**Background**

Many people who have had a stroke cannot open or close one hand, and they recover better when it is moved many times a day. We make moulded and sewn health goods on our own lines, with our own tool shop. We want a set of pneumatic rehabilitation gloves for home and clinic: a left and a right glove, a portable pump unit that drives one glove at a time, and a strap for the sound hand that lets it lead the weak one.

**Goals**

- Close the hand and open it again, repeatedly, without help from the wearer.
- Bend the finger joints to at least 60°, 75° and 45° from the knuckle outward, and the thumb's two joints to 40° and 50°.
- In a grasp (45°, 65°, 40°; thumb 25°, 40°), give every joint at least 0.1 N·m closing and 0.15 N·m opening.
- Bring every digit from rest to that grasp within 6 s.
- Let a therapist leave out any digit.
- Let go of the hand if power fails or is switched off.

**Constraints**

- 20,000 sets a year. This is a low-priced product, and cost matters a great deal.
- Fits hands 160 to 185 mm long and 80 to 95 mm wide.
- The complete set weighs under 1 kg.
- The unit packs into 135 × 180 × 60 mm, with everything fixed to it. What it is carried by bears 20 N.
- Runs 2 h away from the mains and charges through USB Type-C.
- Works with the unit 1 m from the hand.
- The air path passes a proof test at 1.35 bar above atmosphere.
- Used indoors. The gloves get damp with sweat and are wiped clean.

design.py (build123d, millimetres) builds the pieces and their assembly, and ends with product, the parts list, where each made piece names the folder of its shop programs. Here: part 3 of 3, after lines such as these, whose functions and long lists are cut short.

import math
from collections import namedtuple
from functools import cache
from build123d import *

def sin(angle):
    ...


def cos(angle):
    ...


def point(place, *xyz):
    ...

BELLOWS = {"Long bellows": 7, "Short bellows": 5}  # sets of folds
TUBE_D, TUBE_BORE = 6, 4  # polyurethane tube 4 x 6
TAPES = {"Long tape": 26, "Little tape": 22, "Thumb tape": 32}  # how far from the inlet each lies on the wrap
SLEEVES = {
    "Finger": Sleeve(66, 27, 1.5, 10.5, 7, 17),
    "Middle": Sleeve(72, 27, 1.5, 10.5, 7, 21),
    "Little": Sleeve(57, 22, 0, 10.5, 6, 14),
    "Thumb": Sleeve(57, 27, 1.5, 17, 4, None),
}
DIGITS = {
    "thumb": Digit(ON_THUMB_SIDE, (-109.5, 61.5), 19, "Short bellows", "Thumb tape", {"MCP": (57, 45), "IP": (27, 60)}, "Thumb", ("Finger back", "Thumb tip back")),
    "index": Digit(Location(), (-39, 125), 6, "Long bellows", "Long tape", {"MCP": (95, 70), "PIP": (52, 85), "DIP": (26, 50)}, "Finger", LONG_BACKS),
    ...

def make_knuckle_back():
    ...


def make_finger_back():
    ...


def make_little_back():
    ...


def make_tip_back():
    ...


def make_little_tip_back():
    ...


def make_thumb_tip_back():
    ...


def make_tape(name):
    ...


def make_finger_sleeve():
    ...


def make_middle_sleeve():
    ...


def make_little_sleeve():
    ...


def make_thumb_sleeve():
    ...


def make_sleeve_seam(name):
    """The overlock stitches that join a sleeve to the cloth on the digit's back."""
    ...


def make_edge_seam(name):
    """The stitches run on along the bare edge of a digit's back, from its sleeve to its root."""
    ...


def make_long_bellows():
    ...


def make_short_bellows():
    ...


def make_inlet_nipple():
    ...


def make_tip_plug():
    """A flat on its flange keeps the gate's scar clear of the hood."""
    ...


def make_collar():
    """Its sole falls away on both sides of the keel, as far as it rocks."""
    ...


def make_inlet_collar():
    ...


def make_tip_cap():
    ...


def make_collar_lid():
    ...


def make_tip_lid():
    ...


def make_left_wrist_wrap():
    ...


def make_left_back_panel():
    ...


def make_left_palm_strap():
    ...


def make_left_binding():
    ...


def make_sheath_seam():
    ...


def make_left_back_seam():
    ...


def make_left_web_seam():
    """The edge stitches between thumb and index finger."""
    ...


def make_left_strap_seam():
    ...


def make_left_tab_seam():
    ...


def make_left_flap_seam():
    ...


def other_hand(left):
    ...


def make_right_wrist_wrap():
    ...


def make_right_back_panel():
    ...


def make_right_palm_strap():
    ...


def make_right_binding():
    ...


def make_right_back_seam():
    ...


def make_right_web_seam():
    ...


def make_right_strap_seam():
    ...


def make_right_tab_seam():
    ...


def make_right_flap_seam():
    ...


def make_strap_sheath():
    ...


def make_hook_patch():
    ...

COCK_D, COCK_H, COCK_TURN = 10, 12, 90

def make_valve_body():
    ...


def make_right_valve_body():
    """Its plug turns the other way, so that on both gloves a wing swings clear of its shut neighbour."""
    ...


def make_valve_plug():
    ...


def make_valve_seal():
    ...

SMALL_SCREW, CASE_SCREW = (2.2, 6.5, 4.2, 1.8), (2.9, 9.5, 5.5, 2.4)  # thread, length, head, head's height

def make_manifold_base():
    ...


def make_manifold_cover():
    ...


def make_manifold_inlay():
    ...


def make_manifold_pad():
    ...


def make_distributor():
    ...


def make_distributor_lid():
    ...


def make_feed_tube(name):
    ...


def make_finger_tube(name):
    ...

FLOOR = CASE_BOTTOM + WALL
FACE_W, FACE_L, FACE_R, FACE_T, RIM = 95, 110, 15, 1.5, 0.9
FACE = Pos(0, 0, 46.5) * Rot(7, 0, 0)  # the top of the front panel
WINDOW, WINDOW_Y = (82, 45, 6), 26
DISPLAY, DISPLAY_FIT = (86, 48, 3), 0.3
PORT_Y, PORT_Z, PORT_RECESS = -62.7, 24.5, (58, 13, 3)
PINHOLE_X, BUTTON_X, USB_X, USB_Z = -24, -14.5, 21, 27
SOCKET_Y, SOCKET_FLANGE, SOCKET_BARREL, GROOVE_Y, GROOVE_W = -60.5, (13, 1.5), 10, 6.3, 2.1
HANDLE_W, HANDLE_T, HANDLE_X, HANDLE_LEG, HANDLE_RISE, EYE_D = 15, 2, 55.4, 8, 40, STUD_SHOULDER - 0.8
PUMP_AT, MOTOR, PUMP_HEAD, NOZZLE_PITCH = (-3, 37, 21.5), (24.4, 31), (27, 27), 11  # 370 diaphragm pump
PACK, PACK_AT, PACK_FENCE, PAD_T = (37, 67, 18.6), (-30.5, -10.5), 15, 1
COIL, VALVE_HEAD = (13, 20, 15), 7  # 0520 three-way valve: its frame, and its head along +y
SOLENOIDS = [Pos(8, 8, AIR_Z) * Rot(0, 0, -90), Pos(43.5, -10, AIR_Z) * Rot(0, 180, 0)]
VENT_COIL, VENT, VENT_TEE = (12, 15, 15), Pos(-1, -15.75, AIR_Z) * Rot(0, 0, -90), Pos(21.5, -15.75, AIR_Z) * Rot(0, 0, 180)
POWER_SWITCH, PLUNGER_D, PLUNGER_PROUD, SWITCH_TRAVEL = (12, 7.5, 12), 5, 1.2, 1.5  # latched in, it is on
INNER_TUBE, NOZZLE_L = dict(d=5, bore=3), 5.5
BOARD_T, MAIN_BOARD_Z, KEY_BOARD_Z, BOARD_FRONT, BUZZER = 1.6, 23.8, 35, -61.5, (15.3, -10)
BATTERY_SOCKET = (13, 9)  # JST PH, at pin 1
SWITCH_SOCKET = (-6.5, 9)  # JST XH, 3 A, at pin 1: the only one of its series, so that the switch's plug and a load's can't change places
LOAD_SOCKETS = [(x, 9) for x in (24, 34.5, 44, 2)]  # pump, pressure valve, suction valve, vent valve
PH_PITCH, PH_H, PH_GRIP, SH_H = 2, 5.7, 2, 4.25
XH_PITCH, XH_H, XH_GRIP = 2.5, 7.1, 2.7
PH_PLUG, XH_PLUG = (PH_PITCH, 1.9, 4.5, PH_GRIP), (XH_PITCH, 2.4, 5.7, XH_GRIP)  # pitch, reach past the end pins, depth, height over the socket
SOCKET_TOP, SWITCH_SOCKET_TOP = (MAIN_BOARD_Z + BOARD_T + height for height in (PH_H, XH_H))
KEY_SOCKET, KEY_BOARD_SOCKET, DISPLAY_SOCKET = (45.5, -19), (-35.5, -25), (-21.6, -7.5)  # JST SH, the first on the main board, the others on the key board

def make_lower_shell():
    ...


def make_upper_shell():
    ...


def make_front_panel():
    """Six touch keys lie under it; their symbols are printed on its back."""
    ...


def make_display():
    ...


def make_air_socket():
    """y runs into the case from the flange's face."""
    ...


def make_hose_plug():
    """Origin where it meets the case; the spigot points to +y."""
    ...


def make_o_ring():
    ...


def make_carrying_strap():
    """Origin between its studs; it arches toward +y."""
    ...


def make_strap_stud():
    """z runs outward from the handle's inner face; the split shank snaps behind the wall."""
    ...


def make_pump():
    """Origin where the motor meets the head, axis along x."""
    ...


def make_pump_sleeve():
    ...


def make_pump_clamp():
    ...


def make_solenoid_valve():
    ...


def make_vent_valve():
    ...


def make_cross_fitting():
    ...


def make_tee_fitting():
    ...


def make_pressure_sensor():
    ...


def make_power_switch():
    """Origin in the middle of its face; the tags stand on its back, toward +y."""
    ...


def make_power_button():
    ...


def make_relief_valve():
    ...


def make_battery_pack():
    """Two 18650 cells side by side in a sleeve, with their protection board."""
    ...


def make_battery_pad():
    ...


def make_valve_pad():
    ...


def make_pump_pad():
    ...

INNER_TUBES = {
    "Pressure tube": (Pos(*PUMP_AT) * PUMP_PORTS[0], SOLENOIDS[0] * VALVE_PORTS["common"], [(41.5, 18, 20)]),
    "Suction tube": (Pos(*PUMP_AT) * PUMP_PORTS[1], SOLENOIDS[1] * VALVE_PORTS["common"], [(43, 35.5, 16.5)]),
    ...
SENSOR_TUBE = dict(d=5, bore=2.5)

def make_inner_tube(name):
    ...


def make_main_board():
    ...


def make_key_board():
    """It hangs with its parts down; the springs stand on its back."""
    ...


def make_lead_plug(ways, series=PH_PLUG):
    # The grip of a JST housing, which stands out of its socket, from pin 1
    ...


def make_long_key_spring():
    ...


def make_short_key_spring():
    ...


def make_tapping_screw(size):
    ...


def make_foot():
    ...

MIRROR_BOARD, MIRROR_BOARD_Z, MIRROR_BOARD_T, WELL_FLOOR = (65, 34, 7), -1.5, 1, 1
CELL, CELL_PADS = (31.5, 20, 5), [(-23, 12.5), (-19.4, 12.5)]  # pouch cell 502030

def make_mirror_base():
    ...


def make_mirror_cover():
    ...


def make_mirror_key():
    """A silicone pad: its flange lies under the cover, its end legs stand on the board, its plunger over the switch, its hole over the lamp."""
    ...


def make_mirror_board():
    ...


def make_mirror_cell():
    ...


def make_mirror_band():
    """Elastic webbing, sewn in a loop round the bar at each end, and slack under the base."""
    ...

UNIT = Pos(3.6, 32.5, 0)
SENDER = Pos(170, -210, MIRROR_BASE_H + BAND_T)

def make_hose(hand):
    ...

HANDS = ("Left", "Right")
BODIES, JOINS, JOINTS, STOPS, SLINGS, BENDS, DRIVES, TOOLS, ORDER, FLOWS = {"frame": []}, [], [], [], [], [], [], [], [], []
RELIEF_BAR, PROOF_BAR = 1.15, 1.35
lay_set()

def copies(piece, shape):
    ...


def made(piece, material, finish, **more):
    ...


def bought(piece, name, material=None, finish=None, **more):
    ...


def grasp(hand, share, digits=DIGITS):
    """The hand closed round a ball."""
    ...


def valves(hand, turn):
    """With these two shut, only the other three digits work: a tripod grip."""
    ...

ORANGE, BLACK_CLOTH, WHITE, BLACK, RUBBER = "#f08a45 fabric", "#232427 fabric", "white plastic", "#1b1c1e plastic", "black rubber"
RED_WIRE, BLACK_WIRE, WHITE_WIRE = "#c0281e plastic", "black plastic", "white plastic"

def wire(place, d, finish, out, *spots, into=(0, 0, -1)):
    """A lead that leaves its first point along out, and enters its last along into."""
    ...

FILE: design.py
def leads():
    top, under_keys = SOCKET_TOP, KEY_BOARD_Z - BOARD_T - 1.5
    pin = lambda socket, k, dy=0, dz=0: (socket[0] + k * PH_PITCH, socket[1] + dy, top + dz)
    to_pump, to_pressure, to_suction, to_vent = LOAD_SOCKETS
    tag_x, found = PUMP_AT[0] - MOTOR[1] - 2.5, []
    for k, finish in enumerate((RED_WIRE, BLACK_WIRE, WHITE_WIRE)):
        x, z = PACK_AT[0] + 7 - k * PH_PITCH, top + 4.6 + 1.3 * k
        found.append(wire(UNIT, 1.2, finish, (0, 0, 1), (x, 4, FLOOR + PAD_T + PACK[2]), (-11, 3, z - 1), (6, 3.5, z + 0.5), pin(BATTERY_SOCKET, k)))
    for k, finish in enumerate((RED_WIRE, BLACK_WIRE)):
        round_motor = [(-42, 25, 27), (-36, 21, 31)] if k else [(-44, 40, 27), (-42, 30, 32), (-35, 24, 33)]
        found.append(wire(UNIT, 1.2, finish, (-1, 0, 0), (tag_x, PUMP_AT[1] + 8 - 16 * k, PUMP_AT[2]), *round_motor, (14, 23 - 1.5 * k, 36), pin(to_pump, k, 6, 6),
                          pin(to_pump, k)))
        found.append(wire(UNIT, 1, finish, (0, 1, 0), point(SOLENOIDS[0], 0.5 - COIL[0] / 2, 2 * k - 7.5, 0), (2 * k, 18, 21), (12, 18 + 1.2 * k, 29 - k),
                          (28 + 2 * k, 19, 33 - k), pin(to_pressure, k, 5, 5), pin(to_pressure, k)))
        found.append(wire(UNIT, 1, finish, (0, 1, 0), point(SOLENOIDS[1], -2 - 2 * k, COIL[1] / 2, -6.8), (46 + 2 * k, 13, 20.5), pin(to_suction, k, 11, -2),
                          pin(to_suction, k, 5, 5), pin(to_suction, k)))
        found.append(wire(UNIT, 1, finish, (0, 1, 0), point(VENT, 0.5 - VENT_COIL[0] / 2, 1.4 * k - 1, 0), (1.4 * k - 2, -5, 19), (1.4 * k - 2, 1, 22), (1.4 * k - 2, 12, 22),
                          (1.6 * k - 2, 18, 28), pin(to_vent, k, 5, 5), pin(to_vent, k)))
        x, y = SWITCH_SOCKET[0] + k * XH_PITCH, SWITCH_SOCKET[1]
        found.append(wire(UNIT, 1.2, finish, (0, 1, 0), (BUTTON_X + 7 * k - 3.5, SOCKET_Y + POWER_SWITCH[1] + 3, PORT_Z), (3.5 * k - 16, -38, 26.5), (1.5 * k - 13.5, -20, 27),
                          (1.5 * k - 13.5, 11, 27), (2.2 * k - 11, 18.5, 31.5), (x, y + 5, SWITCH_SOCKET_TOP + 5.5), (x, y, SWITCH_SOCKET_TOP)))
        found.append(wire(SENDER, 0.7, finish, (-1, 0, 0), (-CELL[0] / 2, 2 + 3 * k, -6), (-23 + 2.4 * k, 7 + 1.6 * k, -6), (*CELL_PADS[k], MIRROR_BOARD_Z),
                          into=(0, 0, 1)))
    key_x, key_y = KEY_BOARD_SOCKET
    for k, finish in enumerate((BLACK_WIRE, RED_WIRE, WHITE_WIRE, WHITE_WIRE, WHITE_WIRE)):
        way_in = (3 - key_x, key_y + 2 - k, under_keys)
        # A loop of slack, so that the top can lie beside the lower shell while it is plugged
        out, back = -50 + 0.7 * k, -36 - 0.7 * k
        loop = [(45.5, -22 - 0.6 * k, 36 - 0.7 * k), (43, -36 + 0.4 * k, 33.5 - 0.7 * k), (34, -44, 32.6 - 0.7 * k), (22, out, 30), (11, out + 1, 30.5),
                (5 + 0.7 * k, -42, 30.5), (12, back, 29.6), (36, back + 1, 29.4), (47.5 - 0.7 * k, -31, 29.4), (44.5, key_y + 2 - k, 30.5)]
        found.append(wire(UNIT, 0.6, finish, (0, 0, 1), (KEY_SOCKET[0], KEY_SOCKET[1] + 2 - k, top - PH_H + SH_H), *loop, way_in, into=(-1, 0, 0)))
        if k < 4:
            x, at_display = k - 1.5 - DISPLAY_SOCKET[0], point(FACE, 8, WINDOW_Y - 15.5 + k, -FACE_T - DISPLAY[2] - 1.5)
            found.append(wire(UNIT, 0.6, finish, (0, 1, 0), (x, DISPLAY_SOCKET[1] + 3, under_keys), (x - 1, 6, 38.5), at_display, into=(-1, 0, 0)))
    return found


if __name__ == "__main__":
    assembly = Compound(children=[
        *copies("Lower shell", make_lower_shell()),  # Lower shell
        *copies("Upper shell", make_upper_shell()),  # Upper shell
        *copies("Main board", make_main_board()),  # Main board
        *copies("Key board", make_key_board()),  # Key board
        *copies("Front panel", make_front_panel()),  # Front panel
        *copies("Display", make_display()),  # Display
        *copies("Air socket", make_air_socket()),  # Air socket
        *copies("Carrying strap", make_carrying_strap()),  # Carrying strap
        *copies("Strap stud", make_strap_stud()),  # Strap stud
        *copies("Foot", make_foot()),  # Foot
        *copies("Pump", make_pump()),  # Pump
        *copies("Pump sleeve", make_pump_sleeve()),  # Pump sleeve
        *copies("Pump clamp", make_pump_clamp()),  # Pump clamp
        *copies("Battery pack", make_battery_pack()),  # Battery pack
        *copies("Battery pad", make_battery_pad()),  # Battery pad
        *copies("Solenoid valve", make_solenoid_valve()),  # Solenoid valve
        *copies("Valve pad", make_valve_pad()),  # Valve pad
        *copies("Cross fitting", make_cross_fitting()),  # Cross fitting
        *copies("Relief valve", make_relief_valve()),  # Relief valve
        *copies("Tee fitting", make_tee_fitting()),  # Tee fitting
        *copies("Vent valve", make_vent_valve()),  # Vent valve
        *copies("Pressure sensor", make_pressure_sensor()),  # Pressure sensor
        *copies("Power switch", make_power_switch()),  # Power switch
        *copies("Power button", make_power_button()),  # Power button
        *copies("Pump pad", make_pump_pad()),  # Pump pad
        *copies("Pressure tube", make_inner_tube("Pressure tube")),  # Pressure tube
        *copies("Suction tube", make_inner_tube("Suction tube")),  # Suction tube
        *copies("Pressure link tube", make_inner_tube("Pressure link tube")),  # Pressure link tube
        *copies("Suction link tube", make_inner_tube("Suction link tube")),  # Suction link tube
        *copies("Vent tube", make_inner_tube("Vent tube")),  # Vent tube
        *copies("Cross tube", make_inner_tube("Cross tube")),  # Cross tube
        *copies("Relief tube", make_inner_tube("Relief tube")),  # Relief tube
        *copies("Riser tube", make_inner_tube("Riser tube")),  # Riser tube
        *copies("Socket tube", make_inner_tube("Socket tube")),  # Socket tube
        *copies("Sensor tube", make_inner_tube("Sensor tube")),  # Sensor tube
        *copies("Long key spring", make_long_key_spring()),  # Long key spring
        *copies("Short key spring", make_short_key_spring()),  # Short key spring
        *copies("Small screw", make_tapping_screw(SMALL_SCREW)),  # Small screw
        *copies("Case screw", make_tapping_screw(CASE_SCREW)),  # Case screw
        *copies("Battery plug", make_lead_plug(3)),  # Battery plug
        *copies("Load plug", make_lead_plug(2)),  # Load plug
        *copies("Switch plug", make_lead_plug(2, XH_PLUG)),  # Switch plug
        *copies("Left wrist wrap", make_left_wrist_wrap()),  # Left wrist wrap
        *copies("Left back panel", make_left_back_panel()),  # Left back panel
        *copies("Left palm strap", make_left_palm_strap()),  # Left palm strap
        *copies("Left binding", make_left_binding()),  # Left binding
        *copies("Left back seam", make_left_back_seam()),  # Left back seam
        *copies("Left web seam", make_left_web_seam()),  # Left web seam
        *copies("Left strap seam", make_left_strap_seam()),  # Left strap seam
        *copies("Left tab seam", make_left_tab_seam()),  # Left tab seam
        *copies("Left flap seam", make_left_flap_seam()),  # Left flap seam
        *copies("Strap sheath", make_strap_sheath()),  # Strap sheath
        *copies("Sheath seam", make_sheath_seam()),  # Sheath seam
        *copies("Hook patch", make_hook_patch()),  # Hook patch
        *copies("Manifold base", make_manifold_base()),  # Manifold base
        *copies("Manifold cover", make_manifold_cover()),  # Manifold cover
        *copies("Distributor", make_distributor()),  # Distributor
        *copies("Distributor lid", make_distributor_lid()),  # Distributor lid
        *copies("Manifold inlay", make_manifold_inlay()),  # Manifold inlay
        *copies("Manifold pad", make_manifold_pad()),  # Manifold pad
        *copies("Left hose", make_hose("Left")),  # Left hose
        *copies("Inlet collar", make_inlet_collar()),  # Inlet collar
        *copies("Collar", make_collar()),  # Collar
        *copies("Tip cap", make_tip_cap()),  # Tip cap
        *copies("Collar lid", make_collar_lid()),  # Collar lid
        *copies("Tip lid", make_tip_lid()),  # Tip lid
        *copies("Inlet nipple", make_inlet_nipple()),  # Inlet nipple
        *copies("Tip plug", make_tip_plug()),  # Tip plug
        *copies("Long bellows", make_long_bellows()),  # Long bellows
        *copies("Short bellows", make_short_bellows()),  # Short bellows
        *copies("Little back", make_little_back()),  # Little back
        *copies("Little tip back", make_little_tip_back()),  # Little tip back
        *copies("Little sleeve", make_little_sleeve()),  # Little sleeve
        *copies("Little sleeve seam", make_sleeve_seam("little")),  # Little sleeve seam
        *copies("Little edge seam", make_edge_seam("little")),  # Little edge seam
        *copies("Little tape", make_tape("little")),  # Little tape
        *copies("Valve body", make_valve_body()),  # Valve body
        *copies("Valve plug", make_valve_plug()),  # Valve plug
        *copies("Valve seal", make_valve_seal()),  # Valve seal
        *copies("Left little feed tube", make_feed_tube("little")),  # Left little feed tube
        *copies("Left little tube", make_finger_tube("little")),  # Left little tube
        *copies("Knuckle back", make_knuckle_back()),  # Knuckle back
        *copies("Finger back", make_finger_back()),  # Finger back
        *copies("Finger sleeve", make_finger_sleeve()),  # Finger sleeve
        *copies("Finger sleeve seam", make_sleeve_seam("index")),  # Finger sleeve seam
        *copies("Finger edge seam", make_edge_seam("index")),  # Finger edge seam
        *copies("Long tape", make_tape("index")),  # Long tape
        *copies("Left ring feed tube", make_feed_tube("ring")),  # Left ring feed tube
        *copies("Left ring tube", make_finger_tube("ring")),  # Left ring tube
        *copies("Tip back", make_tip_back()),  # Tip back
        *copies("Middle sleeve", make_middle_sleeve()),  # Middle sleeve
        *copies("Middle sleeve seam", make_sleeve_seam("middle")),  # Middle sleeve seam
        *copies("Middle edge seam", make_edge_seam("middle")),  # Middle edge seam
        *copies("Left middle feed tube", make_feed_tube("middle")),  # Left middle feed tube
        *copies("Left middle tube", make_finger_tube("middle")),  # Left middle tube
        *copies("Left index feed tube", make_feed_tube("index")),  # Left index feed tube
        *copies("Left index tube", make_finger_tube("index")),  # Left index tube
        *copies("Thumb tip back", make_thumb_tip_back()),  # Thumb tip back
        *copies("Thumb sleeve", make_thumb_sleeve()),  # Thumb sleeve
        *copies("Thumb sleeve seam", make_sleeve_seam("thumb")),  # Thumb sleeve seam
        *copies("Thumb edge seam", make_edge_seam("thumb")),  # Thumb edge seam
        *copies("Thumb tape", make_tape("thumb")),  # Thumb tape
        *copies("Left thumb feed tube", make_feed_tube("thumb")),  # Left thumb feed tube
        *copies("Left thumb tube", make_finger_tube("thumb")),  # Left thumb tube
        *copies("Right wrist wrap", make_right_wrist_wrap()),  # Right wrist wrap
        *copies("Right back panel", make_right_back_panel()),  # Right back panel
        *copies("Right palm strap", make_right_palm_strap()),  # Right palm strap
        *copies("Right binding", make_right_binding()),  # Right binding
        *copies("Right back seam", make_right_back_seam()),  # Right back seam
        *copies("Right web seam", make_right_web_seam()),  # Right web seam
        *copies("Right strap seam", make_right_strap_seam()),  # Right strap seam
        *copies("Right tab seam", make_right_tab_seam()),  # Right tab seam
        *copies("Right flap seam", make_right_flap_seam()),  # Right flap seam
        *copies("Right hose", make_hose("Right")),  # Right hose
        *copies("Right valve body", make_right_valve_body()),  # Right valve body
        *copies("Right little feed tube", other_hand(make_feed_tube("little"))),  # Right little feed tube
        *copies("Right little tube", other_hand(make_finger_tube("little"))),  # Right little tube
        *copies("Right ring feed tube", other_hand(make_feed_tube("ring"))),  # Right ring feed tube
        *copies("Right ring tube", other_hand(make_finger_tube("ring"))),  # Right ring tube
        *copies("Right middle feed tube", other_hand(make_feed_tube("middle"))),  # Right middle feed tube
        *copies("Right middle tube", other_hand(make_finger_tube("middle"))),  # Right middle tube
        *copies("Right index feed tube", other_hand(make_feed_tube("index"))),  # Right index feed tube
        *copies("Right index tube", other_hand(make_finger_tube("index"))),  # Right index tube
        *copies("Right thumb feed tube", other_hand(make_feed_tube("thumb"))),  # Right thumb feed tube
        *copies("Right thumb tube", other_hand(make_finger_tube("thumb"))),  # Right thumb tube
        *copies("Hose plug", make_hose_plug()),  # Hose plug
        *copies("O-ring", make_o_ring()),  # O-ring
        *copies("Mirror base", make_mirror_base()),  # Mirror base
        *copies("Mirror cover", make_mirror_cover()),  # Mirror cover
        *copies("Mirror key", make_mirror_key()),  # Mirror key
        *copies("Mirror band", make_mirror_band()),  # Mirror band
        *copies("Mirror board", make_mirror_board()),  # Mirror board
        *copies("Mirror cell", make_mirror_cell()),  # Mirror cell
    ])

    # The gloves' cloth is stretch neoprene, faced with jersey (orange) or loop pile (black).
    pieces = [
        *[made(f"{hand} {piece}", "fabric", finish) for hand in HANDS for piece, finish in (("wrist wrap", BLACK_CLOTH), ("back panel", ORANGE), ("palm strap", ORANGE))],
        *[made(piece, "fabric", ORANGE, flexible=True) for piece in dict.fromkeys(back for digit in DIGITS.values() for back in digit.backs)],
        *[made(piece, "fabric", ORANGE) for piece in (*[f"{kind} sleeve" for kind in SLEEVES], "Strap sheath")],
        *[bought(piece, "woven polyester tape 15 x 0.5, 1.5 kN, hot-cut to length", "fabric", ORANGE, flexible=True) for piece in TAPES],
        made("Hook patch", "fabric", BLACK_CLOTH), made("Manifold pad", "fabric", BLACK_CLOTH),
        *[bought(f"{hand} binding", "elastic binding tape, folded to 5 mm", "fabric", "#34363a fabric") for hand in HANDS],
        *[made(piece, "rubber CR", BLACK, flexible=True) for piece in BELLOWS],  # flex grade, 80 Shore A, modulus 9.4 MPa
        *[made(piece, "PA6", "#2a2c30 plastic") for piece in ("Collar", "Inlet collar", "Tip cap", "Collar lid", "Tip lid")],
        *[made(piece, "ABS", BLACK) for piece in ("Inlet nipple", "Tip plug")],
        *[made(piece, "PP", WHITE) for piece in ("Valve body", "Right valve body")], made("Valve plug", "acetal (POM)", WHITE), made("Valve seal", "silicone", "#dfe3e6 plastic"),
        *[made(piece, "ABS", WHITE) for piece in ("Manifold base", "Manifold cover", "Distributor", "Distributor lid", "Lower shell", "Upper shell", "Pump clamp",
                                                  "Mirror base", "Mirror cover")],
        made("Manifold inlay", "PC", "#3a3c40 plastic"), made("Front panel", "acrylic", "black plastic"),
        *[made(piece, "foam", "black foam") for piece in ("Battery pad", "Valve pad", "Pump pad", "Pump sleeve")],
        *[made(piece, "acetal (POM)", WHITE) for piece in ("Air socket", "Hose plug", "Strap stud")], made("Carrying strap", "silicone", RUBBER),
        made("Mirror key", "silicone", "#e4e6ea plastic"),
        *[made(piece, "FR4", "green") for piece in ("Main board", "Key board", "Mirror board")],
        *[made(piece, "spring steel", "tin") for piece in ("Long key spring", "Short key spring")],
        *[bought(f"{hand} {name} {piece}", "polyurethane tube 4 x 6, 80 Shore A, cut to length", "TPU", RUBBER, tube=TUBE_D) for hand in HANDS for name in DIGITS
          for piece in ("feed tube", "tube")],
        *[bought(f"{hand} hose", "polyurethane tube 4 x 6, 80 Shore A, 1.1 m", "TPU", RUBBER, tube=TUBE_D) for hand in HANDS],
        *[bought(name, "silicone tube {bore} x {d}, 70 Shore A, cut to length".format(**size), "silicone", "#dfe3e6 plastic", tube=size["d"]) for name in INNER_TUBES
          for size in [SENSOR_TUBE if name == "Sensor tube" else INNER_TUBE]],
        bought("Tee fitting", "barbed tee for 3 mm bore", "PP", WHITE), bought("Cross fitting", "barbed cross for 3 mm bore", "PP", WHITE),
        bought("Pump", "diaphragm air pump 370, brushed motor with suppression capacitor, 3.7 V 2.6 W, +130 / -60 kPa, 2.5 l/min", "steel, ABS, EPDM", "zinc steel",
               grams=68),
        bought("Solenoid valve", "miniature solenoid air valve 0520, 3/2, 3.7 V 0.9 W, 150 kPa", "steel, copper, POM", "zinc steel", grams=15),
        bought("Vent valve", "miniature solenoid vent valve, 2/2 normally open, 3.7 V 0.5 W, 150 kPa", "steel, copper, POM", "zinc steel", grams=10),
        bought("Pressure sensor", "pressure sensor XGZP6899D, -100 to +200 kPa, I2C, 3.3 V", "PPS", BLACK, grams=1),
        *[bought(piece, "latching push switch 12 x 12, 1 pole, 30 V 3 A", "PA6", finish, grams=grams) for piece, finish, grams in (("Power switch", BLACK, 1.5),
                                                                                                                                ("Power button", WHITE, 0.2))],
        bought("Relief valve", f"miniature air relief valve, opens at {100 * RELIEF_BAR:.0f} kPa, barb for 3 mm bore", "POM", WHITE),
        bought("Battery pack", "lithium-ion battery pack, 2 x 18650 in parallel, 3.7 V 4.4 Ah, with protection board, thermistor and JST PH lead",
               "lithium-ion cells in PVC", "blue plastic", grams=96),
        bought("Display", "segment LCD module 86 x 48 with backlight, cover glass and I2C driver, 3.3 V 0.1 W, JST SH lead", "glass", "#8d8b83 plastic", grams=38),
        bought("Mirror cell", "lithium polymer pouch cell 502030, 3.7 V, 250 mAh, with protection board and leads", "foil pouch, lithium polymer", "silver foil",
               grams=6.5),
        bought("Battery plug", "JST PHR-3 housing, keyed", "PA6", WHITE), bought("Load plug", "JST PHR-2 housing, keyed", "PA6", WHITE),
        bought("Switch plug", "JST XHP-2 housing, keyed", "PA6", WHITE),
        *[bought(piece, "polyester sewing thread, Tex 70", "fabric", "#c8622a fabric") for piece in ("Sheath seam",
            *[f"{kind} {seam} seam" for kind in SLEEVES for seam in ("sleeve", "edge")], *[f"{hand} {seam} seam" for hand in HANDS for seam in ("strap", "back", "web")])],
        *[bought(f"{hand} {seam} seam", "polyester sewing thread, Tex 70, black", "fabric", "#3c3e42 fabric") for hand in HANDS for seam in ("tab", "flap")],
        bought("Mirror band", "elastic webbing 20 mm", "fabric", "#3c4048 fabric"),
        bought("O-ring", "ORING 5x1.5"), bought("Foot", "FOOT 10x2"), bought("Small screw", "TAPPING 2.2x6.5"), bought("Case screw", "TAPPING 2.9x9.5"),
    ]
    product = {
        "name": "Pneumatic hand rehabilitation robot gloves with pump unit",
        "yearly": 20000,
        "pieces": {piece: entry for one in pieces for piece, entry in one.items()},
        "bodies": BODIES, "joins": JOINS, "joints": JOINTS, "stops": STOPS, "slings": SLINGS, "bends": BENDS, "drives": DRIVES, "tools": TOOLS,
        # 5 V, 0.6 A: USB-C socket, to the charger of the pack.
        # 3.7 V, 1.4 A (2.5 A at the pump's start): the protected pack, by three cores (plus, minus, thermistor) to a JST PH socket and a resettable fuse of 2 A,
        #   and on from a JST XH socket by two cores through the power switch, which feeds all but the charger.
        #   Pump, 0.7 A, each three-way valve, 0.25 A, and vent valve, 0.14 A: a low-side MOSFET with flyback diode, by two cores to its own JST PH socket.
        # 3.3 V, 60 mA: the main board's regulator, for controller, pressure sensor, radio and buzzer; by a 5-way lead with I2C to the key board, by a 4-way lead on
        #   to the display.
        # Mirror strap: 3.7 V, 15 mA from its protected cell, by two soldered cores and a resettable fuse of 0.2 A; 5 V, 0.1 A from its own USB-C socket.
        # No wire runs to the gloves, and there is no encoder or brake. The power switch cuts pump and valves whatever the controller does; the pause key turns off all
        # four MOSFETs. Either, a flat pack or a pulled hose plug vents each finger whose valve is open; a shut valve vents its own.
        "cables": leads(),
        "order": ORDER,
        "show": [{"move": grasp("left", 1), "seconds": 1.1}, {"move": grasp("left", 0), "seconds": 1}, {"move": valves("left", COCK_TURN), "seconds": 0.4},
                 {"move": grasp("left", 0.85, ("thumb", "index", "middle")), "seconds": 0.9}, {"move": grasp("left", 0), "seconds": 0.8},
                 {"move": valves("left", 0), "seconds": 0.4}, {"move": grasp("right", 1), "seconds": 1.1}, {"move": grasp("right", 0), "seconds": 1}],
        "spec": {"grams": 505 + 2 * 170 + 43, "volts": 3.7, "watts": 5.2, "run_hours": 2, "flows": FLOWS,
                 "loads": [{"in": "Long bellows-1", "bar": PROOF_BAR}, {"in": "Distributor-1", "bar": PROOF_BAR},
                           {"on": "Carrying strap-1", "newtons": 20, "way": [0, cos(HANDLE_RISE), sin(HANDLE_RISE)]}]},
    }
